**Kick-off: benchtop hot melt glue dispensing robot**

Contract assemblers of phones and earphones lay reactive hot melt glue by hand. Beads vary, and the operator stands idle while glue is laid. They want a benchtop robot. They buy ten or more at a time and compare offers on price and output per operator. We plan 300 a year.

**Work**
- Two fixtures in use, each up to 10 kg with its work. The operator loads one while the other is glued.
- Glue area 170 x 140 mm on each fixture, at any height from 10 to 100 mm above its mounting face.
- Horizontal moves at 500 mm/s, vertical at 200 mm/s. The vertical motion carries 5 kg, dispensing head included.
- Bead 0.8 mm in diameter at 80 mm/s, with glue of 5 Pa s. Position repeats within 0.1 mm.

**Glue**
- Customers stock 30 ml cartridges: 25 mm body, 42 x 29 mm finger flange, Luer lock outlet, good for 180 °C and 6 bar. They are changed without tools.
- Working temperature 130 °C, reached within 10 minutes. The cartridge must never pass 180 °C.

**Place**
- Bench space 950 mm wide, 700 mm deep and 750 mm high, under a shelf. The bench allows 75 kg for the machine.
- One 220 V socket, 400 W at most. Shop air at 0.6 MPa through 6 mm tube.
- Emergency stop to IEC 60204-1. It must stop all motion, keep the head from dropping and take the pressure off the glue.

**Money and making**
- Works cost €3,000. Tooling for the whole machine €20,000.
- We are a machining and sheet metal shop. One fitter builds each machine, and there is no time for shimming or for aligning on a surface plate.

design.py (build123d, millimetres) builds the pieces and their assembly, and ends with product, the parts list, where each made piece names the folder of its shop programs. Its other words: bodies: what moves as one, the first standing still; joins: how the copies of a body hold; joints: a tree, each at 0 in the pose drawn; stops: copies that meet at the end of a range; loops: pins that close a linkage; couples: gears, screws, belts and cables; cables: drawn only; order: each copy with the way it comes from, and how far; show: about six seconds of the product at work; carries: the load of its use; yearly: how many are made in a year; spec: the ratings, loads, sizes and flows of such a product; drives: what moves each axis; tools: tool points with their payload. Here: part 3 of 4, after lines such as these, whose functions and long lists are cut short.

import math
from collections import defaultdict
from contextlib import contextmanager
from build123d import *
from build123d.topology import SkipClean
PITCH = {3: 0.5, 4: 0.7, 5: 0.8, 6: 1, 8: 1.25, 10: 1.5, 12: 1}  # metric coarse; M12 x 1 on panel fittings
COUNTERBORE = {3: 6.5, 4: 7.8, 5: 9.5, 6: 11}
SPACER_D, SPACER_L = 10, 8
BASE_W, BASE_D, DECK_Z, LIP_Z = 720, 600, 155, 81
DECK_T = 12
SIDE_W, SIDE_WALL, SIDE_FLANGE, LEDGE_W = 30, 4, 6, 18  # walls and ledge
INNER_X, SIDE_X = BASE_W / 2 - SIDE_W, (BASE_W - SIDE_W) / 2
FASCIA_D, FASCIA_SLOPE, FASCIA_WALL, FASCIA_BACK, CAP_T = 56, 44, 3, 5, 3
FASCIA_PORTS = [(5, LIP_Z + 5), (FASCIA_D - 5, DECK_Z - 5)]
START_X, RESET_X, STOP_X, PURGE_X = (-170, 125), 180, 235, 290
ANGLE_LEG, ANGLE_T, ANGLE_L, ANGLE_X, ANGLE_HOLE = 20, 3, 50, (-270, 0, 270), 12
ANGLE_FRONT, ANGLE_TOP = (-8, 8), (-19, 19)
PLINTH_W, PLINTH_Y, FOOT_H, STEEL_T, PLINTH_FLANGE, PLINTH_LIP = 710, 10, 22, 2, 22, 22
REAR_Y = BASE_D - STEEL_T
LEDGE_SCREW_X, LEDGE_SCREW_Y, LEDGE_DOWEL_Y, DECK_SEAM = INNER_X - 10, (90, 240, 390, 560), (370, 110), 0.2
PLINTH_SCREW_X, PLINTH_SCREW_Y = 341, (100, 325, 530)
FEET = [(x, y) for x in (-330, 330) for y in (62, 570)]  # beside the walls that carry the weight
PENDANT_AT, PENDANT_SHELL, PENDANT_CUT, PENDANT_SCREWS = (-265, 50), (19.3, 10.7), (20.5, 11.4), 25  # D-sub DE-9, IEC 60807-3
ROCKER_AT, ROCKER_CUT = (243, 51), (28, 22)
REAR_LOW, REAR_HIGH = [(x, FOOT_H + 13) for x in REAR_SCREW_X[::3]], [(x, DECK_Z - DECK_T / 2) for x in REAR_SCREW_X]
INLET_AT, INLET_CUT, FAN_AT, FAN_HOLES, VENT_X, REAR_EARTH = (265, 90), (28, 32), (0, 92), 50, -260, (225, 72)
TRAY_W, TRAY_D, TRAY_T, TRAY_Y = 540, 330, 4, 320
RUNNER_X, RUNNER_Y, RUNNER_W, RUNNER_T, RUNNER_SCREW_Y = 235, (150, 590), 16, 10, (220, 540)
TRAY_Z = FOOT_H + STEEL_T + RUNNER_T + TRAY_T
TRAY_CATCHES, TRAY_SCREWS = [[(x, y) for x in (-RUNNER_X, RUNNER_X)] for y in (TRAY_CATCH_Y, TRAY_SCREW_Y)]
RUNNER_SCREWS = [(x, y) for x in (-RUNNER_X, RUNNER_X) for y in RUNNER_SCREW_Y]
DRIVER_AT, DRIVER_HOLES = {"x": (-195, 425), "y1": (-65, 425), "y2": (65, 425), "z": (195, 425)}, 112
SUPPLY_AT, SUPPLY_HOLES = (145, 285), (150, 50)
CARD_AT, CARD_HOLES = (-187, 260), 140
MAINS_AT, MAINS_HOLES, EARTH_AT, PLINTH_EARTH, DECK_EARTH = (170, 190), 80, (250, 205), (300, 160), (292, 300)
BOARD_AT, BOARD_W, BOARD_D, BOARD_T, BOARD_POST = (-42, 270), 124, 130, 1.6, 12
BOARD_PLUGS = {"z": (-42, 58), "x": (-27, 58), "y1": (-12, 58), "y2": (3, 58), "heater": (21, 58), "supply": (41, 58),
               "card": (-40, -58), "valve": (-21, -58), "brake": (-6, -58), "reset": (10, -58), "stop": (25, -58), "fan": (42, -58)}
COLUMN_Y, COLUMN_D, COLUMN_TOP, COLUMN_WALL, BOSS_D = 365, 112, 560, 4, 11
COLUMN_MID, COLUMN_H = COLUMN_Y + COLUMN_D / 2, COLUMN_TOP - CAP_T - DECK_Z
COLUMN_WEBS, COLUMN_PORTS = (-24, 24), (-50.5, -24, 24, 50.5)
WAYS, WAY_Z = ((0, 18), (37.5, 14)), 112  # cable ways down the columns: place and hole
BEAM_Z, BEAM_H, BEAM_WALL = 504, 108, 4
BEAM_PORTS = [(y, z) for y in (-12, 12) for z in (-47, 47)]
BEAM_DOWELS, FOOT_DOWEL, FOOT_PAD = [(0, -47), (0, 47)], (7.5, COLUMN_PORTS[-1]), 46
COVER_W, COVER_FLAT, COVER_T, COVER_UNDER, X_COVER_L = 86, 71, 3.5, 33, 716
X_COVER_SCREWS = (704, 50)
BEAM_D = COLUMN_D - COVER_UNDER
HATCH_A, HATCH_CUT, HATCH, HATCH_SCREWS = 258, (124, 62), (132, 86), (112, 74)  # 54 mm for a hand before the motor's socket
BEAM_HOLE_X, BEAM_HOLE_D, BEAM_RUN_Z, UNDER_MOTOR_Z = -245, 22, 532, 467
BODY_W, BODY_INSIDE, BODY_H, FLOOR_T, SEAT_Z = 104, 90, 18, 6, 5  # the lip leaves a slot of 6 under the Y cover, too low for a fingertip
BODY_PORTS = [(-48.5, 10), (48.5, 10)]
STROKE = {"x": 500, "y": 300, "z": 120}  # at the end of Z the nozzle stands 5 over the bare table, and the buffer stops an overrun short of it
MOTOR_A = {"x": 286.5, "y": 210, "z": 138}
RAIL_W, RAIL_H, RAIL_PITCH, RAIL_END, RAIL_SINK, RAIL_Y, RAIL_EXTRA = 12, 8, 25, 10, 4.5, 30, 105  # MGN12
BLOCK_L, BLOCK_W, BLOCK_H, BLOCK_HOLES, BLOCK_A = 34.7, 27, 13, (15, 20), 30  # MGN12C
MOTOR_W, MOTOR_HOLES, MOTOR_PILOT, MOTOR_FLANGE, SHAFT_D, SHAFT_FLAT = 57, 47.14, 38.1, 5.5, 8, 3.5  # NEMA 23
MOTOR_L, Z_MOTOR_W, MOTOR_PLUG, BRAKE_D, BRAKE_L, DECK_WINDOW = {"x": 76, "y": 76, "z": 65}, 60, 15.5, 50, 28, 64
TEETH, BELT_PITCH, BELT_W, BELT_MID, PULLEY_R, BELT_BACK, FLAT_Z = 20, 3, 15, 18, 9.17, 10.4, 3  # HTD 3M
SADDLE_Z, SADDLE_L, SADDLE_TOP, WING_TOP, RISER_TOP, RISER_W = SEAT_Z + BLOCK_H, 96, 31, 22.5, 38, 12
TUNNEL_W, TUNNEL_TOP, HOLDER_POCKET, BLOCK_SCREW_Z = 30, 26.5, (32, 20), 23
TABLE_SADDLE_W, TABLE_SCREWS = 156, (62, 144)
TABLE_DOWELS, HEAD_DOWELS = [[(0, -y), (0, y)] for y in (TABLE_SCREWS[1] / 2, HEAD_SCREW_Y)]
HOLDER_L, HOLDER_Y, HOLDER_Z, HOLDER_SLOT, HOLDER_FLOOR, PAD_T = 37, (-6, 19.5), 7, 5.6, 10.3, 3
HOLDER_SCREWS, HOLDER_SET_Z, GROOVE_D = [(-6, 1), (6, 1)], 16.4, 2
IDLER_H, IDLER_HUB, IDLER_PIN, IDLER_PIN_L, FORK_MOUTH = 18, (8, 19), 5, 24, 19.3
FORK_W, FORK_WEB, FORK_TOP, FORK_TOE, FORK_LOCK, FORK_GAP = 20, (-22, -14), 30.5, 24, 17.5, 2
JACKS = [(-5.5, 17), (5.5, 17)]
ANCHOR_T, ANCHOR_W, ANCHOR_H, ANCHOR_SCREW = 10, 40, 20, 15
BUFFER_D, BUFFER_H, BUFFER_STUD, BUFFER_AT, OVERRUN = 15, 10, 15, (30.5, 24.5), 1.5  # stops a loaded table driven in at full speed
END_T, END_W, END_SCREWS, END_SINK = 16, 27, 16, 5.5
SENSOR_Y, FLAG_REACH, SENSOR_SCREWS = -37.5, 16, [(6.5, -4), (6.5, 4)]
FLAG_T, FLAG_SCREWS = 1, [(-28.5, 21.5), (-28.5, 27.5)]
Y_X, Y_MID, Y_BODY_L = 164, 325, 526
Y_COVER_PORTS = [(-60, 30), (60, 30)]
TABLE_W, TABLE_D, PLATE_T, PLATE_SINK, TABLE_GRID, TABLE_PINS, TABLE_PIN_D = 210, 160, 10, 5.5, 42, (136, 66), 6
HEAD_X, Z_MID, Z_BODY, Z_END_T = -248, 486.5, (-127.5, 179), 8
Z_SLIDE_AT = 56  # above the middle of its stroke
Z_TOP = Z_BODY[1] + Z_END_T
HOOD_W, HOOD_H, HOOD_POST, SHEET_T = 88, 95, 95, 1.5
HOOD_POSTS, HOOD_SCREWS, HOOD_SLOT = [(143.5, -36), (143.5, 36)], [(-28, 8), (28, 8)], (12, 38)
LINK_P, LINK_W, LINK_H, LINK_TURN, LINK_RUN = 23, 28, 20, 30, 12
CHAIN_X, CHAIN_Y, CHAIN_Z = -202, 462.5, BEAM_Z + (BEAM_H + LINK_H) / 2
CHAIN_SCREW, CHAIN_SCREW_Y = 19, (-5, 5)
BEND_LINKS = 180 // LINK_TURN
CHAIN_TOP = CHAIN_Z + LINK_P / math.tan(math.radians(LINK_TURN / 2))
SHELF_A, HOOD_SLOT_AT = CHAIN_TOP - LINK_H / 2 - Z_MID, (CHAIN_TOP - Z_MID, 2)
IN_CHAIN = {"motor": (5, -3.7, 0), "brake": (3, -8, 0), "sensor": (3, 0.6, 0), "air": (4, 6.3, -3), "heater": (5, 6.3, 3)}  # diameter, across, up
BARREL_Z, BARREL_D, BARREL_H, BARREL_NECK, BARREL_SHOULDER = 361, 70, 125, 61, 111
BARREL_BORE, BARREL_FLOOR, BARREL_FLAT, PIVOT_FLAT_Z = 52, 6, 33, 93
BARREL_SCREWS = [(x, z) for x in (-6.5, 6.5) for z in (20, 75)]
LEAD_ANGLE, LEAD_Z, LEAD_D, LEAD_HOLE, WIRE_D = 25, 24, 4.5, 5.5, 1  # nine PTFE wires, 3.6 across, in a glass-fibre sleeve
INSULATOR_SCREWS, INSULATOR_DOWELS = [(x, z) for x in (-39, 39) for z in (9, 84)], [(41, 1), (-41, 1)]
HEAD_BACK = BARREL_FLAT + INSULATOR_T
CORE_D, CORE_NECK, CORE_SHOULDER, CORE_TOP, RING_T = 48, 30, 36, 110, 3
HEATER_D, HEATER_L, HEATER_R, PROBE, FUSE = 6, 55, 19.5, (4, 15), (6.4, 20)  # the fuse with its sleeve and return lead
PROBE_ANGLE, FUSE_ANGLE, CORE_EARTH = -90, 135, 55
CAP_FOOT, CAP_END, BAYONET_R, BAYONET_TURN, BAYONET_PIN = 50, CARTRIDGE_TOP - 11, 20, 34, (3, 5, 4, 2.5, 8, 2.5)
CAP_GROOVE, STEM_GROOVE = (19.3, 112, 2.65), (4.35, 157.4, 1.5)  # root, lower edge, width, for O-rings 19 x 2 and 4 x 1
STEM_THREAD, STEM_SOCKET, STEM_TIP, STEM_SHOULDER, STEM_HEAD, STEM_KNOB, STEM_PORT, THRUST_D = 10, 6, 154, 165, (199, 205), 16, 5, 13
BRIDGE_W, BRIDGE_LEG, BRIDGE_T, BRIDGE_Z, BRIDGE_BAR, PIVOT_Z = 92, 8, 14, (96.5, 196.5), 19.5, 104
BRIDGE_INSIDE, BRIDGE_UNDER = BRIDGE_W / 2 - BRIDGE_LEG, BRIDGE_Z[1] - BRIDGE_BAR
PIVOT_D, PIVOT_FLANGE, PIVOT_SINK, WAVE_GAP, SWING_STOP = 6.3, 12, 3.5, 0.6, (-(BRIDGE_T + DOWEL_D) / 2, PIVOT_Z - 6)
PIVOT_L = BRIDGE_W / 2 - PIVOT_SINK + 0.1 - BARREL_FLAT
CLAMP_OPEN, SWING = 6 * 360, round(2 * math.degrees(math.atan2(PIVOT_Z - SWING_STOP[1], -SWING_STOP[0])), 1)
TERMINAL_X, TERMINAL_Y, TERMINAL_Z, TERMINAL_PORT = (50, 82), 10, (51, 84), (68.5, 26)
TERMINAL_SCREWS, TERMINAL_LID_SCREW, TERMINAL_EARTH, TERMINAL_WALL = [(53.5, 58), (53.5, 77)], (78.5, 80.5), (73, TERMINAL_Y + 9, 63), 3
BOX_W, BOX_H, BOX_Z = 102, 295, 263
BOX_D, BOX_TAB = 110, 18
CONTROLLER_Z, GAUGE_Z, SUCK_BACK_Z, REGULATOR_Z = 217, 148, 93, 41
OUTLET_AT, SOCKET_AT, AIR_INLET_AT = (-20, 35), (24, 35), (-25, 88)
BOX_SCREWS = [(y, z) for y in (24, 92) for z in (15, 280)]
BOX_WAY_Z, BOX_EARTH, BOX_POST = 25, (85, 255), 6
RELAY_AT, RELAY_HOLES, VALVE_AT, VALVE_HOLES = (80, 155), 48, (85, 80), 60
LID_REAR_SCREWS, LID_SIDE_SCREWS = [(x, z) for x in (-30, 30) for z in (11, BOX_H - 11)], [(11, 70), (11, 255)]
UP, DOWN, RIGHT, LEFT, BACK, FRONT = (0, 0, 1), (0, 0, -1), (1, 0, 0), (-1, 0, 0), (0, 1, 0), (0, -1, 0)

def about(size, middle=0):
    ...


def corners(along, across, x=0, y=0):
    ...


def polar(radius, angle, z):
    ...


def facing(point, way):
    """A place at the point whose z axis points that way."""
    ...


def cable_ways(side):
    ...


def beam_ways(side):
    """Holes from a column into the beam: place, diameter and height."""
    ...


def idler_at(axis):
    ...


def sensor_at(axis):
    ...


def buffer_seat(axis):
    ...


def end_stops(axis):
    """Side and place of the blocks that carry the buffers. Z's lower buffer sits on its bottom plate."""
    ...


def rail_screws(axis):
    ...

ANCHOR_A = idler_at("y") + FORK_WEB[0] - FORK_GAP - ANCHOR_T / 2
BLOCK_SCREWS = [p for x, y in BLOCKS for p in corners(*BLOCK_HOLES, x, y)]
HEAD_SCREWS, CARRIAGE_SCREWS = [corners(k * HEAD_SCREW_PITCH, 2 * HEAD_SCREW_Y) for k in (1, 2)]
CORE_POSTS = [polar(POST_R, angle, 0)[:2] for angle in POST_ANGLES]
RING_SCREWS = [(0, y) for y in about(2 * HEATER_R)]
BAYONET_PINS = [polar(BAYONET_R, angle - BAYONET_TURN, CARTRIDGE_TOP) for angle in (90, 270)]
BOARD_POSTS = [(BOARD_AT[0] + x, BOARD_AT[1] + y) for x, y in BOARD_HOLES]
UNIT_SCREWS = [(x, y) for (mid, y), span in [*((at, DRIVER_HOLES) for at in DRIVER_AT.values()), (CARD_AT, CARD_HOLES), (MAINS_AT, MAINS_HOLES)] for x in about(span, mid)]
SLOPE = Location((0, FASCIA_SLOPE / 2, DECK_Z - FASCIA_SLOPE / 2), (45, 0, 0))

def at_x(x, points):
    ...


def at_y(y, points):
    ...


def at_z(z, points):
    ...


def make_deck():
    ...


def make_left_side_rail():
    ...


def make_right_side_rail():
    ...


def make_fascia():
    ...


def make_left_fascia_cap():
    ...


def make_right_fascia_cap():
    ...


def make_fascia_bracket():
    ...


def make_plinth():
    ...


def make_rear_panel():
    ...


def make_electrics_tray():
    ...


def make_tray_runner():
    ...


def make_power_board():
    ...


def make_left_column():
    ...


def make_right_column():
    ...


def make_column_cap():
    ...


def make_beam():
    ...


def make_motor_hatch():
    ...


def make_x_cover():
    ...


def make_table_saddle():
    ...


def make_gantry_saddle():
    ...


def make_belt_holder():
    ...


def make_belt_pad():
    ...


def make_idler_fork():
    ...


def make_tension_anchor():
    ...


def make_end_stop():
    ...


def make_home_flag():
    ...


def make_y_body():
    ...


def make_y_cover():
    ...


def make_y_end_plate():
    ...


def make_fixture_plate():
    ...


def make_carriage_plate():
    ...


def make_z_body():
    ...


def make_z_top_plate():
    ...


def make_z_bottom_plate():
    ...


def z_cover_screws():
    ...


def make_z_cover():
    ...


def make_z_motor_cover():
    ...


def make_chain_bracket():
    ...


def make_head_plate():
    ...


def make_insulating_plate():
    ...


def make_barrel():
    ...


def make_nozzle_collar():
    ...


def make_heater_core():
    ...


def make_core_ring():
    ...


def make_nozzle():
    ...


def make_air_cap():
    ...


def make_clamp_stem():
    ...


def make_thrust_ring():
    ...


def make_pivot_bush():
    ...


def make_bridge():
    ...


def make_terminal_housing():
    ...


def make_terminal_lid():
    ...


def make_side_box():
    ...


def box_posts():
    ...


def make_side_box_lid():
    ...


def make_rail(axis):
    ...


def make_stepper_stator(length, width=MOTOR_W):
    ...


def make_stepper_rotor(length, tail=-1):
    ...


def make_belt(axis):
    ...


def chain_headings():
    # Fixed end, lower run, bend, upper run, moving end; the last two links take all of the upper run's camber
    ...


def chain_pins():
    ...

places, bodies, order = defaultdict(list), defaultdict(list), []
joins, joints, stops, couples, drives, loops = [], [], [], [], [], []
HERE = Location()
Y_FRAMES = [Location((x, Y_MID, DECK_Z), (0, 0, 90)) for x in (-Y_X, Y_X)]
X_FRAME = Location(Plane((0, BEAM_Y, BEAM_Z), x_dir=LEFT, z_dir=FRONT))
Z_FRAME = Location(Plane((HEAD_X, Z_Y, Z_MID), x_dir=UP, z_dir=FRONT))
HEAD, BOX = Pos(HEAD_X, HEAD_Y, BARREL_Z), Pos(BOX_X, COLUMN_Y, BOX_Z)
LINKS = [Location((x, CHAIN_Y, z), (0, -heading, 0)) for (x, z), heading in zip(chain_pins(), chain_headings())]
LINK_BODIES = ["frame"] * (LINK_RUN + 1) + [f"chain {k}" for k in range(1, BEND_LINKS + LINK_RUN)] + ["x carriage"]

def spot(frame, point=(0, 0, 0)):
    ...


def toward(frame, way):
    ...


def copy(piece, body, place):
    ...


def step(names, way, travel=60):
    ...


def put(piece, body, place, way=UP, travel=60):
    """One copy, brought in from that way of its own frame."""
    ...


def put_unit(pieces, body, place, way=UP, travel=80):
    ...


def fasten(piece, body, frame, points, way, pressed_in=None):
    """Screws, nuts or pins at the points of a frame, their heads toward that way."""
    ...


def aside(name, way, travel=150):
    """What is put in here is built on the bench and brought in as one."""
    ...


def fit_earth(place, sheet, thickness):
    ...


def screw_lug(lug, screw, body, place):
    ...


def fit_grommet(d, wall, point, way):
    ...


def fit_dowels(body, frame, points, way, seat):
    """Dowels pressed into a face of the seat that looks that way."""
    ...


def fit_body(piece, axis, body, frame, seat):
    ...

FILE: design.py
def fit_slide(name, frame, fixed, moving, saddle_piece, position, sense, jack_seat, jack_screw, motor_turn=0):
    """Motor, rails, stops, sensor, idler, belt and saddle of one axis. sense: 1 if the axis counts toward its motor."""
    axis, out = name[0], toward(frame, UP)
    motor, idler, slide = frame * Pos(MOTOR_A[axis], 0, 0) * Rot(0, 0, motor_turn), frame * Pos(idler_at(axis), 0, 0), frame * Pos(position, 0, 0)
    rotor_body, idler_body, kind = f"{name} rotor", f"{name} idler", "Z motor" if axis == "z" else "Motor"

    with aside(f"{name} motor", toward(frame, DOWN)):
        stator, rotor = copy(f"{kind} stator", fixed, motor), copy(f"{kind} rotor", rotor_body, motor)
        brake = [copy("Z brake", fixed, motor * Pos(0, 0, -MOTOR_L[axis]))] if axis == "z" else []
        step([stator, rotor, *brake], out)
        pulley = put("Drive pulley", rotor_body, motor)
        fasten("Set screw M4x4", rotor_body, motor, [(SHAFT_FLAT + 4, 0, BELT_MID)], RIGHT)  # between the belt's two runs a key reaches them in the machine too
        fasten("Set screw M4x4", rotor_body, motor, [(0, SHAFT_D / 2 + 4, BELT_MID)], BACK)
    fasten("Cap screw M4x10", fixed, motor, at_z(-MOTOR_FLANGE, corners(MOTOR_HOLES, MOTOR_HOLES)), DOWN)

    blocks = []
    for y in (-RAIL_Y, RAIL_Y):
        blocks += [copy("Rail block", moving, slide * Pos(a, y, SEAT_Z)) for a in (-BLOCK_A, BLOCK_A)]
        step([copy(f"{axis.upper()} rail", fixed, frame * Pos(0, y, SEAT_Z)), *blocks[-2:]], out)
    for covered in (False, True):
        screws = [(a, y) for a, y in rail_screws(axis) if (abs(a - position) < (SADDLE_L + COUNTERBORE[3]) / 2) == covered]
        fasten("Cap screw M3x8", fixed, frame, at_z(SEAT_Z + RAIL_H - RAIL_SINK, screws), UP)
    order[-1]["aside"] = {name: list(Vector(toward(frame, (-position, 0, 0))) * SADDLE_L) for name in blocks}
    for side, a in end_stops(axis):
        with aside(f"{name} {'home' if side > 0 else 'far'} stop", out):
            put("End stop", fixed, frame * Pos(a, 0, 0))
            fasten("Buffer", fixed, frame, [(side * buffer_seat(axis), *BUFFER_AT)], (-side, 0, 0))
        fasten("Cap screw M4x25", fixed, frame, [(a, y, SADDLE_TOP - END_SINK) for y in about(END_SCREWS, BUFFER_AT[0])], UP)
    if axis == "z":
        fasten("Spacer sleeve", fixed, frame, [(Z_BODY[0], *BUFFER_AT)], RIGHT)
        fasten("Buffer", fixed, frame, [(Z_BODY[0] + SPACER_L, *BUFFER_AT)], RIGHT)
    sensor = frame * Pos(sensor_at(axis), SENSOR_Y, FLOOR_T)
    put("Home sensor", fixed, sensor)
    fasten("Cap screw M3x8", fixed, sensor, at_z(3, SENSOR_SCREWS), UP)

    with aside(f"{name} tensioner", out):
        fork = put("Idler fork", fixed, idler)
        wheel = copy("Idler pulley", idler_body, idler)
        step([wheel, copy("Idler hub", fixed, idler * Pos(0, 0, BELT_MID - IDLER_HUB[1] / 2))], toward(frame, RIGHT), 50)
        fasten("Idler pin", fixed, idler, [(0, 0, FORK_TOP - IDLER_PIN_L)], UP, fork)  # pressed until the ram lands on the fork
    fasten(jack_screw, fixed, idler, at_x(FORK_WEB[0] - FORK_GAP - jack_seat, JACKS), LEFT)

    # The belt's ends are laid into the open holder from above, with the fork slack, and the set screws are run in until the pad touches.
    # They are tightened to 0.6 N m through the lip's key way, only once the saddle is screwed on and backs the holder's wall.
    with aside(f"{name} belt clamp", out):
        holder = put("Belt holder", moving, slide)
        put("Belt pad", moving, slide * facing((0, BELT_BACK, HOLDER_FLOOR + (BELT_W + 0.5) / 2), BACK), FRONT)
        fasten("Set screw M4x6", moving, slide, [(x, BELT_BACK + PAD_T + 6, HOLDER_SET_Z) for x, _ in HOLDER_SCREWS], BACK)
    belt = copy(f"{axis.upper()} belt", fixed, frame)
    order.append({"put": [belt], "in_place": "threaded"})
    fasten("Button screw M4x8", fixed, idler, [(FORK_LOCK, 0, BELT_MID - FORK_MOUTH / 2)], UP)
    with aside(f"{name} saddle", out):
        fit_dowels(moving, slide, at_z(RISER_TOP, TABLE_DOWELS if axis == "y" else HEAD_DOWELS), UP, put(saddle_piece, moving, slide))
        put("Home flag", moving, slide * Pos(SADDLE_L / 2, 0, 0), RIGHT)
        fasten("Button screw M3x6", moving, slide, at_x(SADDLE_L / 2 + FLAG_T, FLAG_SCREWS), RIGHT)
    fasten("Countersunk screw M3x10", moving, slide, at_z(SADDLE_TOP, HOLDER_SCREWS), UP)
    fasten("Cap screw M3x8", moving, slide, at_z(BLOCK_SCREW_Z, BLOCK_SCREWS), UP)

    reach = sorted(sense * (end - position) for end in about(STROKE[axis]))
    joints.append({"name": name, "type": "slide", "on": fixed, "moves": moving, "at": spot(slide, (0, 0, SADDLE_Z)), "axis": toward(frame, (sense, 0, 0)), "range": reach})
    for body, place in ((rotor_body, motor), (idler_body, idler)):
        joints.append({"name": body, "type": "hinge", "on": fixed, "moves": body, "at": spot(place, (0, 0, BELT_MID)), "axis": out})
    couples.append({"follows": rotor_body, "drive": name, "ratio": -sense * 360 / (TEETH * BELT_PITCH), "between": [pulley, holder], "belt": belt})
    couples.append({"follows": idler_body, "drive": rotor_body, "between": [wheel, pulley], "belt": belt})
    rating = {"rated": 165, "peak": 220, "speed": 200, "brake": True} if axis == "z" else {"rated": 100, "peak": 200, "speed": 500}
    drives.append({"joint": name, "by": [stator, rotor], **rating})
    return slide


def build_deck():
    under = DECK_Z - DECK_T
    deck = put("Deck", "frame", Pos(0, 0, under))
    screw_lug("Earth lug", "Button screw M4x8", "frame", facing((*DECK_EARTH, under), DOWN))
    for side, hand in ((-1, "Left"), (1, "Right")):
        fit_dowels("frame", HERE, [(side * LEDGE_SCREW_X, y, under) for y in LEDGE_DOWEL_Y], DOWN, deck)
        put(f"{hand} side rail", "frame", Pos(side * SIDE_X, 0, LIP_Z), DOWN)
        for y, d in cable_ways(side):
            fit_grommet(d, SIDE_FLANGE, (side * SIDE_X, COLUMN_MID + y, DECK_Z), UP)
            fit_grommet(d, SIDE_WALL, (side * INNER_X, COLUMN_MID + y, WAY_Z), (-side, 0, 0))
        fasten("Cap screw M5x12", "frame", HERE, [(side * LEDGE_SCREW_X, y, under - SIDE_FLANGE) for y in LEDGE_SCREW_Y], DOWN)
    with aside("fascia", FRONT):
        put("Fascia", "frame", HERE)
        for x in START_X:
            put_unit(["Start button", "Start button lens"], "frame", SLOPE * Pos(x, 0, 0))
        fasten("Push button", "frame", SLOPE, [(RESET_X, 0, 0), (PURGE_X, 0, 0)], UP)
        put_unit(["Emergency stop switch", "Emergency stop button"], "frame", SLOPE * Pos(STOP_X, 0, 0))
        fasten("Button nut", "frame", SLOPE, [(x, 0, -FASCIA_WALL) for x in (*START_X, RESET_X, PURGE_X)], DOWN)
        fasten("Stop nut", "frame", SLOPE, [(STOP_X, 0, -FASCIA_WALL)], DOWN)
        for side, hand in ((-1, "Left"), (1, "Right")):
            put(f"{hand} fascia cap", "frame", Pos(side * (BASE_W - CAP_T) / 2, 0, 0), (side, 0, 0))
            fasten("Countersunk screw M3x10", "frame", HERE, at_x(side * BASE_W / 2, FASCIA_PORTS), (side, 0, 0))
        step([copy("Fascia bracket", "frame", Location((x, FASCIA_D, under), (-90, 0, 0))) for x in ANGLE_X], BACK)
        fasten("Cap screw M4x10", "frame", HERE, [(x + dx, FASCIA_D + ANGLE_T, under - ANGLE_HOLE) for x in ANGLE_X for dx in ANGLE_FRONT], BACK)
    fasten("Cap screw M4x10", "frame", HERE, [(x + dx, FASCIA_D + ANGLE_HOLE, under - ANGLE_T) for x in ANGLE_X for dx in ANGLE_TOP], DOWN)
    return deck


def build_table(name, frame, position, deck):
    fit_body("Y body", "y", "frame", frame, deck)
    put("Tension anchor", "frame", frame * Pos(ANCHOR_A, 0, 0))
    fasten("Cap screw M4x25", "frame", frame, [(ANCHOR_A, y, FLOOR_T + ANCHOR_H) for y in about(2 * ANCHOR_SCREW)], UP)
    slide = fit_slide(name, frame, "frame", f"{name} table", "Table saddle", position, 1, ANCHOR_T, "Cap screw M4x20", 180)
    for side in (-1, 1):
        put("Y end plate", "frame", frame * Pos(side * (Y_BODY_L + CAP_T) / 2, 0, 0), (side, 0, 0))
        fasten("Button screw M3x10", "frame", frame, at_x(side * (Y_BODY_L / 2 + CAP_T), BODY_PORTS), (side, 0, 0))
    put("Y cover", "frame", frame)
    for side in (-1, 1):
        fasten("Button screw M3x10", "frame", frame, at_x(side * (Y_BODY_L / 2 + CAP_T), Y_COVER_PORTS), (side, 0, 0))
    put("Fixture plate", f"{name} table", slide * Pos(0, 0, RISER_TOP))
    fasten("Cap screw M5x16", f"{name} table", slide, at_z(RISER_TOP + PLATE_T - PLATE_SINK, corners(*TABLE_SCREWS)), UP)
    return spot(slide, (0, 0, RISER_TOP + PLATE_T))


def build_gantry():
    with aside("portal", UP):
        beam = put("Beam", "frame", X_FRAME)
        for side, hand in ((-1, "Left"), (1, "Right")):
            fit_dowels("frame", Pos(0, COLUMN_MID, BEAM_Z), at_x(side * INNER_X, BEAM_DOWELS), (side, 0, 0), beam)
            with aside(f"{hand.lower()} column", (side, 0, 0)):
                post = put(f"{hand} column", "frame", Pos(side * SIDE_X, COLUMN_MID, DECK_Z))
                fit_dowels("frame", HERE, [(side * (SIDE_X - FOOT_DOWEL[0]), COLUMN_MID + FOOT_DOWEL[1], DECK_Z)], DOWN, post)
                for y, d, z in beam_ways(side):
                    fit_grommet(d, COLUMN_WALL, (side * INNER_X, COLUMN_MID + y, z), (-side, 0, 0))
                if side < 0:
                    fit_grommet(WAYS[0][1], COLUMN_WALL, (-BASE_W / 2, COLUMN_MID + WAYS[0][0], BOX_Z + BOX_WAY_Z), LEFT)
            fasten("Cap screw M6x20", "frame", Pos(0, COLUMN_MID, BEAM_Z), at_x(side * (INNER_X + COLUMN_WALL), BEAM_PORTS), (side, 0, 0))
    for side in (-1, 1):
        foot = Pos(side * SIDE_X, COLUMN_MID, DECK_Z)
        fasten("Cap screw M6x20", "frame", foot, [(0, y, -SIDE_FLANGE) for y in COLUMN_PORTS], DOWN)
        put("Column cap", "frame", foot * Pos(0, 0, COLUMN_H))
        fasten("Countersunk screw M3x10", "frame", foot, [(0, y, COLUMN_H + CAP_T) for y in COLUMN_WEBS], UP)
    fit_grommet(BEAM_HOLE_D, BEAM_WALL, (BEAM_HOLE_X, COLUMN_MID + WAYS[1][0], BEAM_Z + BEAM_H / 2), UP)
    fit_slide("x", X_FRAME, "frame", "x carriage", "Gantry saddle", -HEAD_X, -1, COLUMN_WALL, "Cap screw M4x16", 180)
    hatch = X_FRAME * Pos(HATCH_A, 0, -BEAM_D)
    put("Motor hatch", "frame", hatch, DOWN)
    fasten("Button screw M3x10", "frame", hatch, at_z(-CAP_T, corners(*HATCH_SCREWS)), DOWN)
    put("X cover", "frame", X_FRAME)
    fasten("Countersunk screw M3x10", "frame", X_FRAME, at_z(COVER_UNDER + COVER_T, corners(*X_COVER_SCREWS)), UP)


def build_z_module():
    body, plate = "x carriage", Z_FRAME * Pos(BEAM_Z - Z_MID, 0, 0)
    carriage = put("Carriage plate", body, plate)
    fasten("Cap screw M5x16", body, plate, at_z(-PLATE_SINK, [p[::-1] for p in CARRIAGE_SCREWS]), UP)
    fit_body("Z body", "z", body, Z_FRAME, carriage)
    for piece, end, side in zip(("Z bottom plate", "Z top plate"), Z_BODY, (-1, 1)):
        put(piece, body, Z_FRAME * Pos(end, 0, 0))
        fasten("Countersunk screw M3x16", body, Z_FRAME, at_x(end + side * Z_END_T, BODY_PORTS), (side, 0, 0))
    slide = fit_slide("z", Z_FRAME, body, "z slide", "Gantry saddle", Z_SLIDE_AT, 1, Z_END_T, "Cap screw M4x16")
    put("Z cover", body, Z_FRAME)
    fasten("Countersunk screw M3x10", body, Z_FRAME, z_cover_screws(), UP)
    fasten("Cover post", body, Z_FRAME, at_z(0, HOOD_POSTS), DOWN)
    put("Z motor cover", body, Z_FRAME, DOWN, 150)
    fasten("Button screw M3x6", body, Z_FRAME, at_x(Z_TOP + SHEET_T, HOOD_SCREWS), RIGHT)
    put("Oval grommet", body, Z_FRAME * Pos(*HOOD_SLOT_AT, -HOOD_POST - SHEET_T), DOWN)
    return slide


def build_chain():
    pins, moving_end = chain_pins(), [(CHAIN_SCREW, y) for y in CHAIN_SCREW_Y]
    with aside("chain bracket", BACK):
        bracket = put("Chain bracket", "x carriage", Z_FRAME)
        fasten("Clinch nut M3", "x carriage", LINKS[-1], at_z(LINK_H / 2 + STEEL_T, moving_end), UP, bracket)
    fasten("Cap screw M4x10", "x carriage", Z_FRAME, at_z(-HOOD_POST - SHEET_T - STEEL_T, HOOD_POSTS), DOWN)
    for piece, body, place in zip(["Chain fixed end", *["Chain link"] * (len(LINKS) - 2), "Chain moving end"], LINK_BODIES, LINKS):
        parts = [piece] if piece == "Chain link" else [piece, "Chain strain relief"]
        order.append({"put": [copy(part, body, place) for part in parts], "in_place": "opened"})  # the links' cheeks spring open over the pins
    fasten("Button screw M3x6", "frame", LINKS[0], [(LINK_P - CHAIN_SCREW, y, 2 - LINK_H / 2) for y in CHAIN_SCREW_Y], UP)
    fasten("Button screw M3x6", "x carriage", LINKS[-1], at_z(LINK_H / 2 - 2, moving_end), DOWN)
    headings = chain_headings()
    for k in range(LINK_RUN + 1, len(LINKS) - 1):
        bent = headings[k] - headings[k - 1]
        joints.append({"name": LINK_BODIES[k], "type": "hinge", "on": LINK_BODIES[k - 1], "moves": LINK_BODIES[k], "at": spot(LINKS[k]), "axis": FRONT, "range": [min(0, 2 * bent) - bent, LINK_TURN - bent], "limp": True})
    loops.append({"between": LINK_BODIES[-2:], "at": [pins[-1][0], CHAIN_Y, pins[-1][1]], "axis": FRONT})


def build_heated_barrel(body):
    barrel, lead_way = put("Barrel", body, HEAD), Vector(polar(1, LEAD_ANGLE, 0))
    for side in (-1, 1):
        fasten("Dowel 4x16", body, HEAD, [(side * BARREL_BORE / 2, *SWING_STOP)], (side, 0, 0), barrel)
    put("Nozzle collar", body, HEAD, UP, 150)
    fasten("Barrel grommet", body, HEAD, [polar(BARREL_D / 2, LEAD_ANGLE, LEAD_Z)], lead_way)
    step([copy("Lead stop", body, HEAD * facing(polar(BARREL_BORE / 2 - 1, LEAD_ANGLE, LEAD_Z), -lead_way))], UP, 120)
    with aside("heater core", UP):  # its sleeved lead is passed out through the grommet before it is lowered
        core = put("Heater core", body, HEAD)
        fasten("Cartridge heater", body, HEAD, [(x, 0, CORE_TOP - HEATER_L) for x in about(2 * HEATER_R)], UP)
        put("Core ring", body, HEAD)
        fasten("Countersunk screw M3x10", body, HEAD, at_z(CORE_TOP + RING_T, RING_SCREWS), UP)
        fasten("Core post", body, HEAD, at_z(CORE_SHOULDER, CORE_POSTS), DOWN)
        for piece, angle in (("Temperature sensor", PROBE_ANGLE), ("Thermal fuse", FUSE_ANGLE)):
            joins.append([put(piece, body, HEAD * Pos(*polar(HEATER_R, angle, CORE_SHOULDER)), DOWN), core, "glue"])  # bedded in soft silicone, from which they pull out
        screw_lug("Small earth lug", "Button screw M3x6", body, HEAD * facing(polar(HEATER_R, CORE_EARTH, CORE_SHOULDER), DOWN))
    fasten("Countersunk screw M3x10", body, HEAD, at_z(0, CORE_POSTS), DOWN)  # seats and threads are left bare: they bond the barrel to the earthed core
    put("Nozzle", body, HEAD, DOWN)
    put("Insulating plate", body, HEAD, BACK)
    fasten("Countersunk screw M4x16", body, HEAD, at_y(HEAD_BACK, BARREL_SCREWS), BACK)

def build_head(slide):
    body = "z slide"
    with aside("head", FRONT):
        fit_dowels(body, HEAD, at_y(HEAD_BACK, INSULATOR_DOWELS), FRONT, put("Head plate", body, slide * Pos(0, 0, RISER_TOP)))
        with aside("heated barrel", FRONT):
            build_heated_barrel(body)
        fasten("Cap screw M4x16", body, HEAD, at_y(BARREL_FLAT, INSULATOR_SCREWS), FRONT)
        with aside("terminal housing", FRONT):  # the barrel's lead is joined to the socket before the lid goes on
            put("Terminal housing", body, HEAD)
            fasten("Terminal grommet", body, HEAD, [(*TERMINAL_PORT, TERMINAL_Z[0])], DOWN)
            screw_lug("Small earth lug", "Button screw M3x6", body, HEAD * facing(TERMINAL_EARTH, BACK))
            put("Lead stop", body, HEAD * Pos(*TERMINAL_PORT, TERMINAL_Z[0] + TERMINAL_WALL + 1), BACK)
            put("Heater socket", body, HEAD * Pos(*TERMINAL_PORT, TERMINAL_Z[1]))
            put("Terminal lid", body, HEAD, BACK)
            fasten("Button screw M3x6", body, HEAD, at_y(HEAD_BACK, [TERMINAL_LID_SCREW]), BACK)
        fasten("Cap screw M3x16", body, HEAD, at_y(HEAD_BACK + PLATE_T, TERMINAL_SCREWS), BACK)
    fasten("Cap screw M5x16", body, slide, at_z(RISER_TOP + PLATE_T - PLATE_SINK, HEAD_SCREWS), UP)
    put("Heater plug", body, HEAD * Pos(*TERMINAL_PORT, TERMINAL_Z[1]))
    with aside("cap with cartridge", UP):
        put("Air cap", body, HEAD)
        put("Cap O-ring", body, HEAD * Pos(0, 0, CAP_GROOVE[1] + CAP_GROOVE[2] / 2), DOWN)
        fasten("Bayonet screw", body, HEAD, BAYONET_PINS, DOWN)
        put_unit(["Glue cartridge", "Cartridge piston"], body, HEAD, DOWN)
        order[-1]["turn"] = {"at": spot(HEAD), "axis": UP, "angle": -BAYONET_TURN}
    with aside("bridge", UP):
        bridge = put("Bridge", "bridge", HEAD)
        stem = put("Clamp stem", "stem", HEAD)
        thrust = put("Thrust ring", "stem", HEAD, DOWN)
        joins.append([thrust, stem, "press"])
        put("Stem O-ring", "stem", HEAD * Pos(0, 0, STEM_GROOVE[1] + STEM_GROOVE[2] / 2), DOWN)
        put("Air elbow", "stem", HEAD * Pos(0, 0, STEM_HEAD[1]))
        for side in (-1, 1):
            washer = put("Wave washer", body, HEAD * facing((side * BRIDGE_INSIDE, 0, PIVOT_Z), (-side, 0, 0)), UP, 20)
            put("Pivot bush", body, HEAD * facing((side * BARREL_FLAT, 0, PIVOT_Z), (side, 0, 0)), DOWN, 20)
    for side in (-1, 1):
        fasten("Button screw M4x16", body, HEAD, [(side * (BARREL_FLAT + PIVOT_L), 0, PIVOT_Z)], (side, 0, 0))
    # To change the cartridge: six turns of the stem, swing the bridge forward to its stop, then twist and lift the cap, whose bayonet carries the cartridge by its flange.
    lift = 360 * (BRIDGE_UNDER - STEM_SHOULDER) / PITCH[STEM_THREAD]
    joints.append({"name": "swing", "type": "hinge", "on": body, "moves": "bridge", "at": spot(HEAD, (0, 0, PIVOT_Z)), "axis": RIGHT, "range": [0, SWING], "after": {"clamp": CLAMP_OPEN}, "holds_by": [washer, bridge]})
    joints.append({"name": "clamp", "type": "screw", "on": "bridge", "moves": "stem", "at": spot(HEAD, (0, 0, BRIDGE_Z[1] - BRIDGE_BAR / 2)), "axis": UP, "pitch": PITCH[STEM_THREAD], "range": [0, lift], "holds_by": [thrust, "Air cap-1"]})
    stops.extend([*[{"joint": "swing", "at": at, "between": [bridge, "Dowel 4x16-1"]} for at in (0, SWING)], {"joint": "clamp", "at": lift, "between": [thrust, bridge]}])


def build_side_box():
    wall, body = BOX_W / 2, "frame"
    with aside("side box", LEFT):
        box = put("Side box", body, BOX)
        fasten("Clinch nut M3", body, BOX, at_y(BOX_D - 2 * SHEET_T, LID_REAR_SCREWS), FRONT, box)
        fasten("Clinch nut M3", body, BOX, at_x(2 * SHEET_T - wall, LID_SIDE_SCREWS), RIGHT, box)
        fasten("Standoff M3x6", body, BOX, at_x(wall, box_posts()), LEFT, box)
        fit_earth(BOX * facing((wall, *BOX_EARTH), LEFT), box, SHEET_T)
    fasten("Button screw M4x6", body, BOX, at_x(wall - SHEET_T, BOX_SCREWS), LEFT)

    def front(z):
        return BOX * facing((0, 0, z), FRONT)

    put("Regulator", body, front(REGULATOR_Z), DOWN, 160)
    put("Regulator nut", body, front(REGULATOR_Z))
    put("Suck back valve", body, front(SUCK_BACK_Z), DOWN, 160)
    put("Panel nut", body, front(SUCK_BACK_Z))
    put_unit(["Pressure gauge", "Gauge dial", "Gauge window"], body, front(GAUGE_Z))
    order.append({"put": [copy("Gauge nut", body, BOX * facing((0, SHEET_T, GAUGE_Z), BACK))], "path": [[0, 36, 0], [-100, 0, 0]]})
    for piece, at in (("Tube bulkhead", OUTLET_AT), ("Heater outlet", SOCKET_AT)):
        put(piece, body, BOX * Pos(*at, BOX_H))
        order.append({"put": [copy("Panel nut", body, BOX * facing((*at, BOX_H - SHEET_T), DOWN))], "path": [[0, 0, -25], [0, 120, 0]]})
    put("Outlet plug", body, BOX * Pos(*SOCKET_AT, BOX_H))
    joins.append([put("Temperature controller", body, front(CONTROLLER_Z), UP, 80), box, "snap"])
    for piece, at in (("Heater relay", RELAY_AT), ("Solenoid valve", VALVE_AT)):
        put(piece, body, BOX * Location(Plane((wall - BOX_POST, *at), x_dir=FRONT, z_dir=LEFT)), UP, 120)
    fasten("Cap screw M3x8", body, BOX, at_x(wall - BOX_POST - 3, box_posts()), LEFT)
    inlet = BOX * facing((*AIR_INLET_AT, 0), DOWN)
    order.append({"put": [copy("Air filter", body, inlet)], "path": [[0, 0, 15], [-60, 0, 0]]})
    put("Panel nut", body, inlet)
    put("Side box lid", body, BOX, LEFT, 130)
    fasten("Button screw M3x6", body, BOX, at_y(BOX_D, LID_REAR_SCREWS), BACK)
    fasten("Button screw M3x6", body, BOX, at_x(-wall, LID_SIDE_SCREWS), LEFT)


def build_plinth():
    body, floor, under = "frame", FOOT_H + STEEL_T, TRAY_Z - TRAY_T
    with aside("plinth", DOWN):
        plinth = put("Plinth", body, HERE)
        fasten("Clinch nut M4", body, HERE, at_y(REAR_Y - STEEL_T, REAR_LOW), FRONT, plinth)
        fit_earth(Pos(*PLINTH_EARTH, FOOT_H), plinth, STEEL_T)
        step([copy("Foot", body, Pos(x, y, FOOT_H)) for x, y in FEET], DOWN)
        fasten("Nut M8", body, HERE, at_z(floor, FEET), UP)
        switch = put_unit(["Mains switch", "Mains switch rocker"], body, facing((ROCKER_AT[0], PLINTH_Y, ROCKER_AT[1]), FRONT))
        joins.append([switch, plinth, "snap"])
        socket = facing((PENDANT_AT[0], PLINTH_Y, PENDANT_AT[1]), FRONT)
        put("Pendant socket", body, socket)
        step([copy("Nut M3", body, socket * facing((x, 0, -STEEL_T), DOWN) * Rot(0, 0, 30)) for x in about(PENDANT_SCREWS)], BACK, 40)  # a flat lies against the shell, which keeps it from turning
        fasten("Socket post", body, socket, [(x, 0, 1) for x in about(PENDANT_SCREWS)], UP)
        step([copy("Tray runner", body, Pos(x, 0, floor + RUNNER_T / 2)) for x in about(2 * RUNNER_X)], UP)
        fasten("Cap screw M4x10", body, HERE, at_z(FOOT_H, RUNNER_SCREWS), DOWN)
        fasten("Tray catch", body, HERE, at_z(under, TRAY_CATCHES), UP)
        with aside("electrics", BACK, 460):
            tray = put("Electrics tray", body, Pos(0, 0, TRAY_Z))
            fasten("Standoff M3x12", body, HERE, at_z(under, BOARD_POSTS), UP, tray)
            fit_earth(facing((*EARTH_AT, under), UP), tray, TRAY_T)
            step([copy("Stepper driver", body, Pos(*at, TRAY_Z)) for at in DRIVER_AT.values()], UP)
            for piece, at in (("Power supply", SUPPLY_AT), ("Motion card", CARD_AT), ("Mains terminal", MAINS_AT)):
                put(piece, body, Pos(*at, TRAY_Z))
            fasten("Button screw M4x8", body, HERE, at_z(TRAY_Z + 3, UNIT_SCREWS), UP)
            fasten("Button screw M4x8", body, HERE, at_z(under, corners(*SUPPLY_HOLES, *SUPPLY_AT)), DOWN)
            put("Power board", body, Pos(*BOARD_AT, under + BOARD_POST))
            fasten("Button screw M3x6", body, HERE, at_z(under + BOARD_POST + BOARD_T, BOARD_POSTS), UP)
        fasten("Cap screw M4x10", body, HERE, at_z(TRAY_Z, TRAY_SCREWS), UP)
    fasten("Cap screw M5x12", body, HERE, [(x, y, LIP_Z - STEEL_T) for x in about(2 * PLINTH_SCREW_X) for y in PLINTH_SCREW_Y], DOWN)
    with aside("rear panel", BACK):
        panel = put("Rear panel", body, Pos(0, REAR_Y, 0))
        joins.append([put("Mains inlet", body, facing((INLET_AT[0], BASE_D, INLET_AT[1]), BACK)), panel, "snap"])
        fit_earth(facing((REAR_EARTH[0], BASE_D, REAR_EARTH[1]), FRONT), panel, STEEL_T)
        put("Fan", body, facing((FAN_AT[0], REAR_Y, FAN_AT[1]), FRONT))
        fasten("Cap screw M4x25", body, HERE, at_y(BASE_D, corners(FAN_HOLES, FAN_HOLES, *FAN_AT)), BACK)
        fasten("Nut M4", body, HERE, at_y(REAR_Y - 15, corners(FAN_HOLES, FAN_HOLES, *FAN_AT)), FRONT)
    fasten("Button screw M4x8", body, HERE, at_y(BASE_D, REAR_LOW + REAR_HIGH), BACK)


DECK = build_deck()
TABLE_POINTS = [build_table(name, frame, end, DECK) for name, frame, end in zip(("y1", "y2"), Y_FRAMES, about(STROKE["y"])[::-1])]
build_gantry()
build_side_box()
Z_SLIDE = build_z_module()
build_chain()
build_head(Z_SLIDE)
build_plinth()


# ---- Cables and tubes
def run(points, radius, body="frame", frame=HERE):
    """Points of a cable along straight lines, with each corner taken at that radius."""
    points = [Vector(spot(frame, p)) for p in points]
    ways = [(b - a).normalized() for a, b in zip(points, points[1:])]
    wanted = [0] + [radius * math.tan(math.radians(a.get_angle(b)) / 2) for a, b in zip(ways, ways[1:])] + [0]
    room = [min(1, ((b - a).length - 0.6) / max(u + v, 0.1)) for a, b, u, v in zip(points, points[1:], wanted, wanted[1:])]
    marks = [(points[0], ways[0])]
    for k in range(1, len(ways)):
        lead = wanted[k] * min(room[k - 1], room[k])
        marks += [(points[k] - ways[k - 1] * lead, ways[k - 1]), (points[k] + ways[k] * lead, ways[k])]
    return [[body, [round(v, 2) for v in point], [round(v, 4) for v in way]] for point, way in marks + [(points[-1], ways[-1])]]


def through_chain(across, up=0):
    return [[body, spot(link, (LINK_P / 2, across, up)), toward(link, RIGHT)] for body, link in zip(LINK_BODIES, LINKS)]


def wire(d, colour, points, body="frame", frame=HERE):
    return {"d": d, "finish": f"{colour} plastic", "through": run(points, 3 * d + 1, body, frame)}


def twin(colour, points):
    """Two single cores side by side, out and back."""
    return [wire(1.6, tint, [tuple(v + shift for v in point) for point in points]) for tint, shift in ((colour, -0.6), ("black", 0.6))]


def hop(start, end, z, *by):
    """Up from one terminal, across at that height, down to the other."""
    return [start, (*start[:2], z), *at_z(z, by), (*end[:2], z), end]


def base_cables():
    top, board_z = TRAY_Z + 20, TRAY_Z - TRAY_T + BOARD_POST + BOARD_T
    board = {name: (BOARD_AT[0] + x, BOARD_AT[1] + y, board_z) for name, (x, y) in BOARD_PLUGS.items()}
    signal, power, phases = [{name: (x + dx, y - 43, top) for name, (x, y) in DRIVER_AT.items()} for dx in (-33, 10, 35)]
    card_front, card_rear = [[(CARD_AT[0] - 52 + 15 * k, CARD_AT[1] + dy, top) for k in range(8)] for dy in (-50, 50)]
    mains = [(MAINS_AT[0] + dx, MAINS_AT[1], top) for dx in (-24, -8, 8, 24)]
    supply_in, supply_out = [(SUPPLY_AT[0] - 100, SUPPLY_AT[1] + dy, top) for dy in (-40, 40)]
    mid, rear = [COLUMN_MID + y for y, _ in WAYS]
    inlet_x, inlet_y, inlet_z = INLET_AT[0], BASE_D - 45, INLET_AT[1]

    def rise(start, z):
        return [start, (*start[:2], z)]

    def to_button(x, depth, z):
        end = spot(SLOPE, (x, 0, -depth))
        return [(x, 135, z), (x, end[1] + end[2] - z, z), end]

    def up_column(side, y, z):
        return [(side * 285, y, WAY_Z), (side * SIDE_X, y, WAY_Z), (side * SIDE_X, y, z)]

    def to_z_module(lead, colour, start, tail):
        d, across, _ = IN_CHAIN[lead]
        y = CHAIN_Y + across
        fixed = [*start, *up_column(1, y, BEAM_RUN_Z), (BEAM_HOLE_X - 2, y, BEAM_RUN_Z), (BEAM_HOLE_X - 2, y, CHAIN_Z), (CHAIN_X - LINK_P, y, CHAIN_Z)]
        moving = [(CHAIN_X - LINK_P, y, CHAIN_TOP), (tail[0][0], y, CHAIN_TOP), *tail]
        return {"d": d, "finish": f"{colour} plastic", "through": run(fixed, 3.5 * d) + through_chain(across) + run(moving, 3.6 * d, "x carriage")}

    x_sensor, z_sensor = spot(X_FRAME, (sensor_at("x"), SENSOR_Y, FLOOR_T)), spot(Z_FRAME, (sensor_at("z"), SENSOR_Y, FLOOR_T))
    x_plug = spot(X_FRAME, (MOTOR_A["x"] - MOTOR_W / 2 - 8, 0, MOTOR_PLUG - MOTOR_L["x"]))
    z_plug = spot(Z_FRAME, (MOTOR_A["z"] + Z_MOTOR_W / 2 + 4, 0, MOTOR_PLUG - MOTOR_L["z"] - 6))
    brake = spot(Z_FRAME, (MOTOR_A["z"] + 23, -10, -MOTOR_L["z"] - BRAKE_L / 2))
    box_z, lug = BOX_Z + BOX_WAY_Z, (REAR_EARTH[0], REAR_Y - 1, REAR_EARTH[1] + 6)
    cables = [
        wire(6, "black", [(inlet_x, inlet_y, inlet_z), (inlet_x, 260, inlet_z), *rise(mains[3], inlet_z)[::-1]]),
        wire(2.5, "green", [(inlet_x + 9, inlet_y, inlet_z - 10), (inlet_x + 9, 260, inlet_z - 10), *rise((EARTH_AT[0] + 6, EARTH_AT[1], TRAY_Z + 1), inlet_z - 10)[::-1]]),
        wire(2.5, "green", [*rise((EARTH_AT[0] - 6, EARTH_AT[1], TRAY_Z + 1), lug[2]), (EARTH_AT[0] - 6, 350, lug[2]), (lug[0], 540, lug[2]), lug]),
        wire(2.5, "green", hop((EARTH_AT[0], EARTH_AT[1] - 6, TRAY_Z + 1), (PLINTH_EARTH[0] - 6, PLINTH_EARTH[1], FOOT_H + STEEL_T + 1), 61)),
        wire(2.5, "green", hop((EARTH_AT[0], EARTH_AT[1] + 6, TRAY_Z + 1), (DECK_EARTH[0], DECK_EARTH[1] - 6, DECK_Z - DECK_T - 1), 120)),
        wire(6, "black", [*rise(mains[2], 85), (ROCKER_AT[0], 100, ROCKER_AT[1]), (ROCKER_AT[0], PLINTH_Y + 24, ROCKER_AT[1])]),
        wire(6, "black", hop(mains[0], supply_in, 86)),
        wire(6, "black", [*rise(mains[1], 132), (-230, mid, 132), *up_column(-1, mid, box_z), *[spot(BOX, p) for p in [(-40, 56, BOX_WAY_Z), (-40, 56, 130), (-14, 92, 165), (-14, 92, 205), (-14, 60, 205)]]]),
        wire(5, "red", hop(supply_out, board["supply"], 81)),
        wire(4, "grey", hop(board["card"], card_front[7], 74)),
        *twin("red", [*rise(board["fan"], 115), (FAN_AT[0], 520, 115), (FAN_AT[0], 550, FAN_AT[1]), (FAN_AT[0], REAR_Y - 15, FAN_AT[1])]),
        *twin("yellow", [*rise(board["stop"], 95), *to_button(STOP_X, 38, 95)]),
        *twin("white", [*rise(board["reset"], 90), *to_button(RESET_X, 30, 90)]),
        wire(3, "grey", [*rise(card_front[3], 90), *to_button(START_X[0], 30, 90)]),
        wire(3, "grey", [*rise(card_front[4], 85), *to_button(START_X[1], 30, 85)]),
        *twin("grey", [*rise(card_front[5], 101), *to_button(PURGE_X, 30, 101)]),
        wire(4, "grey", [*rise(card_front[0], 81), (PENDANT_AT[0], 90, PENDANT_AT[1]), (PENDANT_AT[0], PLINTH_Y + 10, PENDANT_AT[1])]),
        *twin("blue", [*rise(board["valve"], 124), (-240, mid - 5.5, 124), *up_column(-1, mid - 5.5, box_z), *[spot(BOX, p) for p in [(5, 50.5, BOX_WAY_Z), (0, 50.5, 67), (0, 85, 67), (17, 85, 67)]]]),
        wire(4.5, "red", [*rise(board["heater"], WAY_Z - 5.5), (-250, mid, WAY_Z - 5.5), (-SIDE_X - 5.5, mid, WAY_Z - 5.5), (-SIDE_X - 5.5, mid, 180), (-SIDE_X, mid + 12, 210), (5.5 - SIDE_X, mid, 240),
                          (5.5 - SIDE_X, mid, box_z + 5.5), *[spot(BOX, p) for p in [(-28, 56, BOX_WAY_Z + 5.5), (-28, 56, 120), (-4, 80, 168), (21, 80, 168)]]]),
        wire(5, "black", [*rise(phases["x"], WAY_Z - 10), *up_column(-1, rear, UNDER_MOTOR_Z), (x_plug[0] + 40, rear, UNDER_MOTOR_Z), (x_plug[0] + 40, rear, BEAM_Z), x_plug]),
        wire(3, "grey", [*rise(card_rear[0], 95), (-245, mid + 5.5, 95), *up_column(-1, mid + 5.5, BEAM_RUN_Z), (-328, mid + 5.5, BEAM_RUN_Z + 1), (x_sensor[0], 410, x_sensor[2] - 1), x_sensor]),
        to_z_module("motor", "black", rise(phases["z"], WAY_Z), [(HEAD_X, 420, z_plug[2]), z_plug]),
        to_z_module("brake", "red", [*rise(board["brake"], 106), (260, 370, 106)], [(brake[0], brake[1], CHAIN_TOP), brake]),
        to_z_module("sensor", "grey", rise(card_rear[7], 120), [(HEAD_X - 13, 432, CHAIN_TOP), (HEAD_X - 29, 420, 642), (HEAD_X - 29, 420, 590), (z_sensor[0], 420, 590), (z_sensor[0], 385, z_sensor[2]), z_sensor]),
    ]
    for k, name in enumerate(DRIVER_AT):
        cables.append(wire(4, "red", hop(board[name], power[name], 76)))
        cables.append(wire(3.5, "grey", hop(card_rear[k + 1], signal[name], 82 + 4 * k)))
    for k, (name, frame) in enumerate(zip(("y1", "y2"), Y_FRAMES)):
        plug = spot(frame, (MOTOR_A["y"] - MOTOR_W / 2 - 8, 0, MOTOR_PLUG - MOTOR_L["y"]))
        cables.append(wire(5, "black", [*rise(phases[name], plug[2]), (plug[0], plug[1] - 30, plug[2]), plug]))
        cables.append(wire(3, "grey", hop(card_rear[k + 5], spot(frame, (sensor_at("y"), SENSOR_Y, FLOOR_T)), 110, (plug[0] - SENSOR_Y, 480))))
    return cables


def box_cables():
    outlet, socket = (*OUTLET_AT, BOX_H - 14), (*SOCKET_AT, BOX_H - 8)
    leads = [
        (3, "grey", [(8, 60, 205), (8, 74, 205), (8, 74, 142), (21, 74, 142)]),
        (3, "red", [(33, 66, 174.5), (33, 66, 250), (socket[0] + 3, socket[1], 265), (socket[0] + 3, *socket[1:])]),
        (3, "grey", [(12, 60, 230), (12, 80, 230), (12, 80, 262), (socket[0] - 3, socket[1], 262), (socket[0] - 3, *socket[1:])]),
        (2, "green", [(-14, 60, 212), (-14, 85, 212), (-14, 85, 249), (BOX_W / 2 - SHEET_T - 1, 85, 249)]),
        (2, "green", [(BOX_W / 2 - SHEET_T - 1, 85, 261), (socket[0], 85, 261), (socket[0], socket[1] + 3, 270), (socket[0], socket[1] + 3, socket[2])]),
        (4, "blue", [(*AIR_INLET_AT, 48), (*AIR_INLET_AT, 78), (-14, 30, 78), (-14, 30, REGULATOR_Z + 20)]),
        (4, "blue", [(-14, 14, REGULATOR_Z + 20), (-14, 14, 112), (0, 52, 120), (0, 52, GAUGE_Z), (0, 32, GAUGE_Z)]),
        (4, "blue", [(14, 30, REGULATOR_Z + 20), (14, 30, 85), (34, 55, 85), (34, 74, 85)]),
        (4, "blue", [(0, 16, REGULATOR_Z + 20), (0, 16, SUCK_BACK_Z - 9)]),
        (4, "blue", [(0, 28, SUCK_BACK_Z), (0, 40, SUCK_BACK_Z), (28, 60, 98), (28, 74, 98)]),
        (4, "white", [(21, 85, 95), (-30, 85, 95), (-30, 95, 235), (*OUTLET_AT, 258), outlet]),
    ]
    return [wire(d, colour, points, frame=BOX) for d, colour, points in leads]


def head_cables():
    y, mouth = CHAIN_Y + IN_CHAIN["air"][1], CHAIN_X - LINK_P
    outlet, plug = spot(BOX, (*OUTLET_AT, BOX_H + 6)), spot(BOX, (*SOCKET_AT, BOX_H + 34))
    elbow_z, (port_x, port_y) = STEM_HEAD[1] + 12, TERMINAL_PORT
    air = (run([outlet, (outlet[0] + 4, outlet[1], 604), (-350, y, 608), (-290, y, CHAIN_Z - 3), (mouth, y, CHAIN_Z - 3)], 38) + through_chain(*IN_CHAIN["air"][1:])
           + run([(mouth, y, CHAIN_TOP + 3), (-300, y, CHAIN_TOP + 3), (-315, 370, 592), (-372, 335, 562), (-412, 330, 505), (-385, 290, 500), (-355, 280, 548), (-335, 275, 558)], 22, "x carriage")
           + run([(-34, 0, elbow_z - 1), (-14, 0, elbow_z)], 0, "stem", HEAD))
    heater = (run([plug, (*plug[:2], 612), (-335, y, 612), (-285, y, CHAIN_Z + 3), (mouth, y, CHAIN_Z + 3)], 19) + through_chain(*IN_CHAIN["heater"][1:])
              + run([(mouth, y, CHAIN_TOP - 3), (-298, y, CHAIN_TOP - 3), (-304, 350, 598), (-360, 322, 562), (-392, 312, 522), (-362, 278, 515), (-315, 276, 548)], 19, "x carriage")
              + run([(-35, 15, 202), (10, 17, 216), (port_x - 4, port_y, 190), (port_x, port_y, TERMINAL_Z[1] + 34)], 45, "z slide", HEAD))
    fork, earth, round_neck = polar(BARREL_BORE / 2 - 5, LEAD_ANGLE, LEAD_Z), spot(Pos(*TERMINAL_EARTH), (0, 1, 3.5)), CORE_NECK / 2 + 1.7
    cables = [{"d": 4, "finish": "white plastic", "through": air}, {"d": 5, "finish": "#77787b plastic", "through": heater},
              wire(LEAD_D, "grey", [(port_x, port_y, TERMINAL_Z[1] - 8), (port_x, port_y, LEAD_Z), polar(46, LEAD_ANGLE, LEAD_Z), fork], "z slide", HEAD),
              wire(WIRE_D, "green", [(earth[0], port_y, TERMINAL_Z[1] - 8), (earth[0], port_y, earth[2]), earth], "z slide", HEAD),
              wire(WIRE_D, "green", [fork, polar(HEATER_R, CORE_EARTH - 10, LEAD_Z + 4), polar(HEATER_R, CORE_EARTH - 10, CORE_SHOULDER - 1)], "z slide", HEAD)]
    # Where the sleeve ends, its wires run on unbroken round the core's neck, behind the posts: there is no joint inside the barrel.
    for angle, z, drop in ((FUSE_ANGLE, CORE_SHOULDER, 0), (180, CORE_TOP - HEATER_L, 2), (PROBE_ANGLE, CORE_SHOULDER, 3), (0, CORE_TOP - HEATER_L, -3)):
        count = math.ceil(abs(angle - LEAD_ANGLE) / 28)
        ring = [polar(round_neck, LEAD_ANGLE + (angle - LEAD_ANGLE) * k / count, LEAD_Z - drop) for k in range(1, count)]
        cables.append(wire(WIRE_D, "white", [fork, *ring, polar(HEATER_R, angle, LEAD_Z - drop), polar(HEATER_R, angle, z)], "z slide", HEAD))
    return cables


def traverse(first, last, seconds, **other):
    """X in steps of two chain pitches, for each of which the chain's bend rolls on by one link."""
    way, steps = 1 if last > first else -1, []
    for rolled in range(first + way, last + way, way):
        chain = {f"chain {k}": LINK_TURN * ((rolled < k <= rolled + BEND_LINKS) - (k <= BEND_LINKS)) for k in range(1, BEND_LINKS + LINK_RUN - 2)}
        along = {name: a + (b - a) * (rolled - first) / (last - first) for name, (a, b) in other.items()}
        steps.append({"move": {"x": 2 * LINK_P * rolled, **along, **chain}, "seconds": round(seconds / abs(last - first), 3), "steady": True})
    return steps


def move(seconds, **targets):
    return [{"move": targets, "seconds": seconds}]


def copies(piece, shape):
    return [place * shape for place in places[piece]]


if __name__ == "__main__":
    assembly = Compound(children=[
        *copies("Deck", make_deck()),  # Deck
        *copies("Left side rail", make_left_side_rail()),  # Left side rail
        *copies("Right side rail", make_right_side_rail()),  # Right side rail
        *copies("Fascia", make_fascia()),  # Fascia
        *copies("Left fascia cap", make_left_fascia_cap()),  # Left fascia cap
        *copies("Right fascia cap", make_right_fascia_cap()),  # Right fascia cap
        *copies("Fascia bracket", make_fascia_bracket()),  # Fascia bracket
        *copies("Plinth", make_plinth()),  # Plinth
        *copies("Rear panel", make_rear_panel()),  # Rear panel
        *copies("Electrics tray", make_electrics_tray()),  # Electrics tray
        *copies("Tray runner", make_tray_runner()),  # Tray runner
        *copies("Power board", make_power_board()),  # Power board
        *copies("Left column", make_left_column()),  # Left column
        *copies("Right column", make_right_column()),  # Right column
        *copies("Column cap", make_column_cap()),  # Column cap
        *copies("Beam", make_beam()),  # Beam
        *copies("Motor hatch", make_motor_hatch()),  # Motor hatch
        *copies("X cover", make_x_cover()),  # X cover
        *copies("Table saddle", make_table_saddle()),  # Table saddle
        *copies("Gantry saddle", make_gantry_saddle()),  # Gantry saddle
        *copies("Belt holder", make_belt_holder()),  # Belt holder
        *copies("Belt pad", make_belt_pad()),  # Belt pad
        *copies("Idler fork", make_idler_fork()),  # Idler fork
        *copies("Tension anchor", make_tension_anchor()),  # Tension anchor
        *copies("End stop", make_end_stop()),  # End stop
        *copies("Home flag", make_home_flag()),  # Home flag
        *copies("Y body", make_y_body()),  # Y body
        *copies("Y cover", make_y_cover()),  # Y cover
        *copies("Y end plate", make_y_end_plate()),  # Y end plate
        *copies("Fixture plate", make_fixture_plate()),  # Fixture plate
        *copies("Carriage plate", make_carriage_plate()),  # Carriage plate
        *copies("Z body", make_z_body()),  # Z body
        *copies("Z top plate", make_z_top_plate()),  # Z top plate
        *copies("Z bottom plate", make_z_bottom_plate()),  # Z bottom plate
        *copies("Z cover", make_z_cover()),  # Z cover
        *copies("Z motor cover", make_z_motor_cover()),  # Z motor cover
        *copies("Chain bracket", make_chain_bracket()),  # Chain bracket
        *copies("Head plate", make_head_plate()),  # Head plate
        *copies("Insulating plate", make_insulating_plate()),  # Insulating plate
        *copies("Barrel", make_barrel()),  # Barrel
        *copies("Nozzle collar", make_nozzle_collar()),  # Nozzle collar
        *copies("Core ring", make_core_ring()),  # Core ring
        *copies("Air cap", make_air_cap()),  # Air cap
        *copies("Terminal housing", make_terminal_housing()),  # Terminal housing
        *copies("Terminal lid", make_terminal_lid()),  # Terminal lid
        *copies("Side box", make_side_box()),  # Side box
        *copies("Side box lid", make_side_box_lid()),  # Side box lid
        *copies("Heater core", make_heater_core()),  # Heater core
        *copies("Nozzle", make_nozzle()),  # Nozzle
        *copies("Clamp stem", make_clamp_stem()),  # Clamp stem
        *copies("Thrust ring", make_thrust_ring()),  # Thrust ring
        *copies("Pivot bush", make_pivot_bush()),  # Pivot bush
        *copies("Bridge", make_bridge()),  # Bridge
        *copies("X rail", make_rail("x")),  # X rail
        *copies("Y rail", make_rail("y")),  # Y rail
        *copies("Z rail", make_rail("z")),  # Z rail
        *copies("X belt", make_belt("x")),  # X belt
        *copies("Y belt", make_belt("y")),  # Y belt
        *copies("Z belt", make_belt("z")),  # Z belt
        *copies("Motor stator", make_stepper_stator(MOTOR_L["x"])),  # Motor stator
        *copies("Motor rotor", make_stepper_rotor(MOTOR_L["x"])),  # Motor rotor
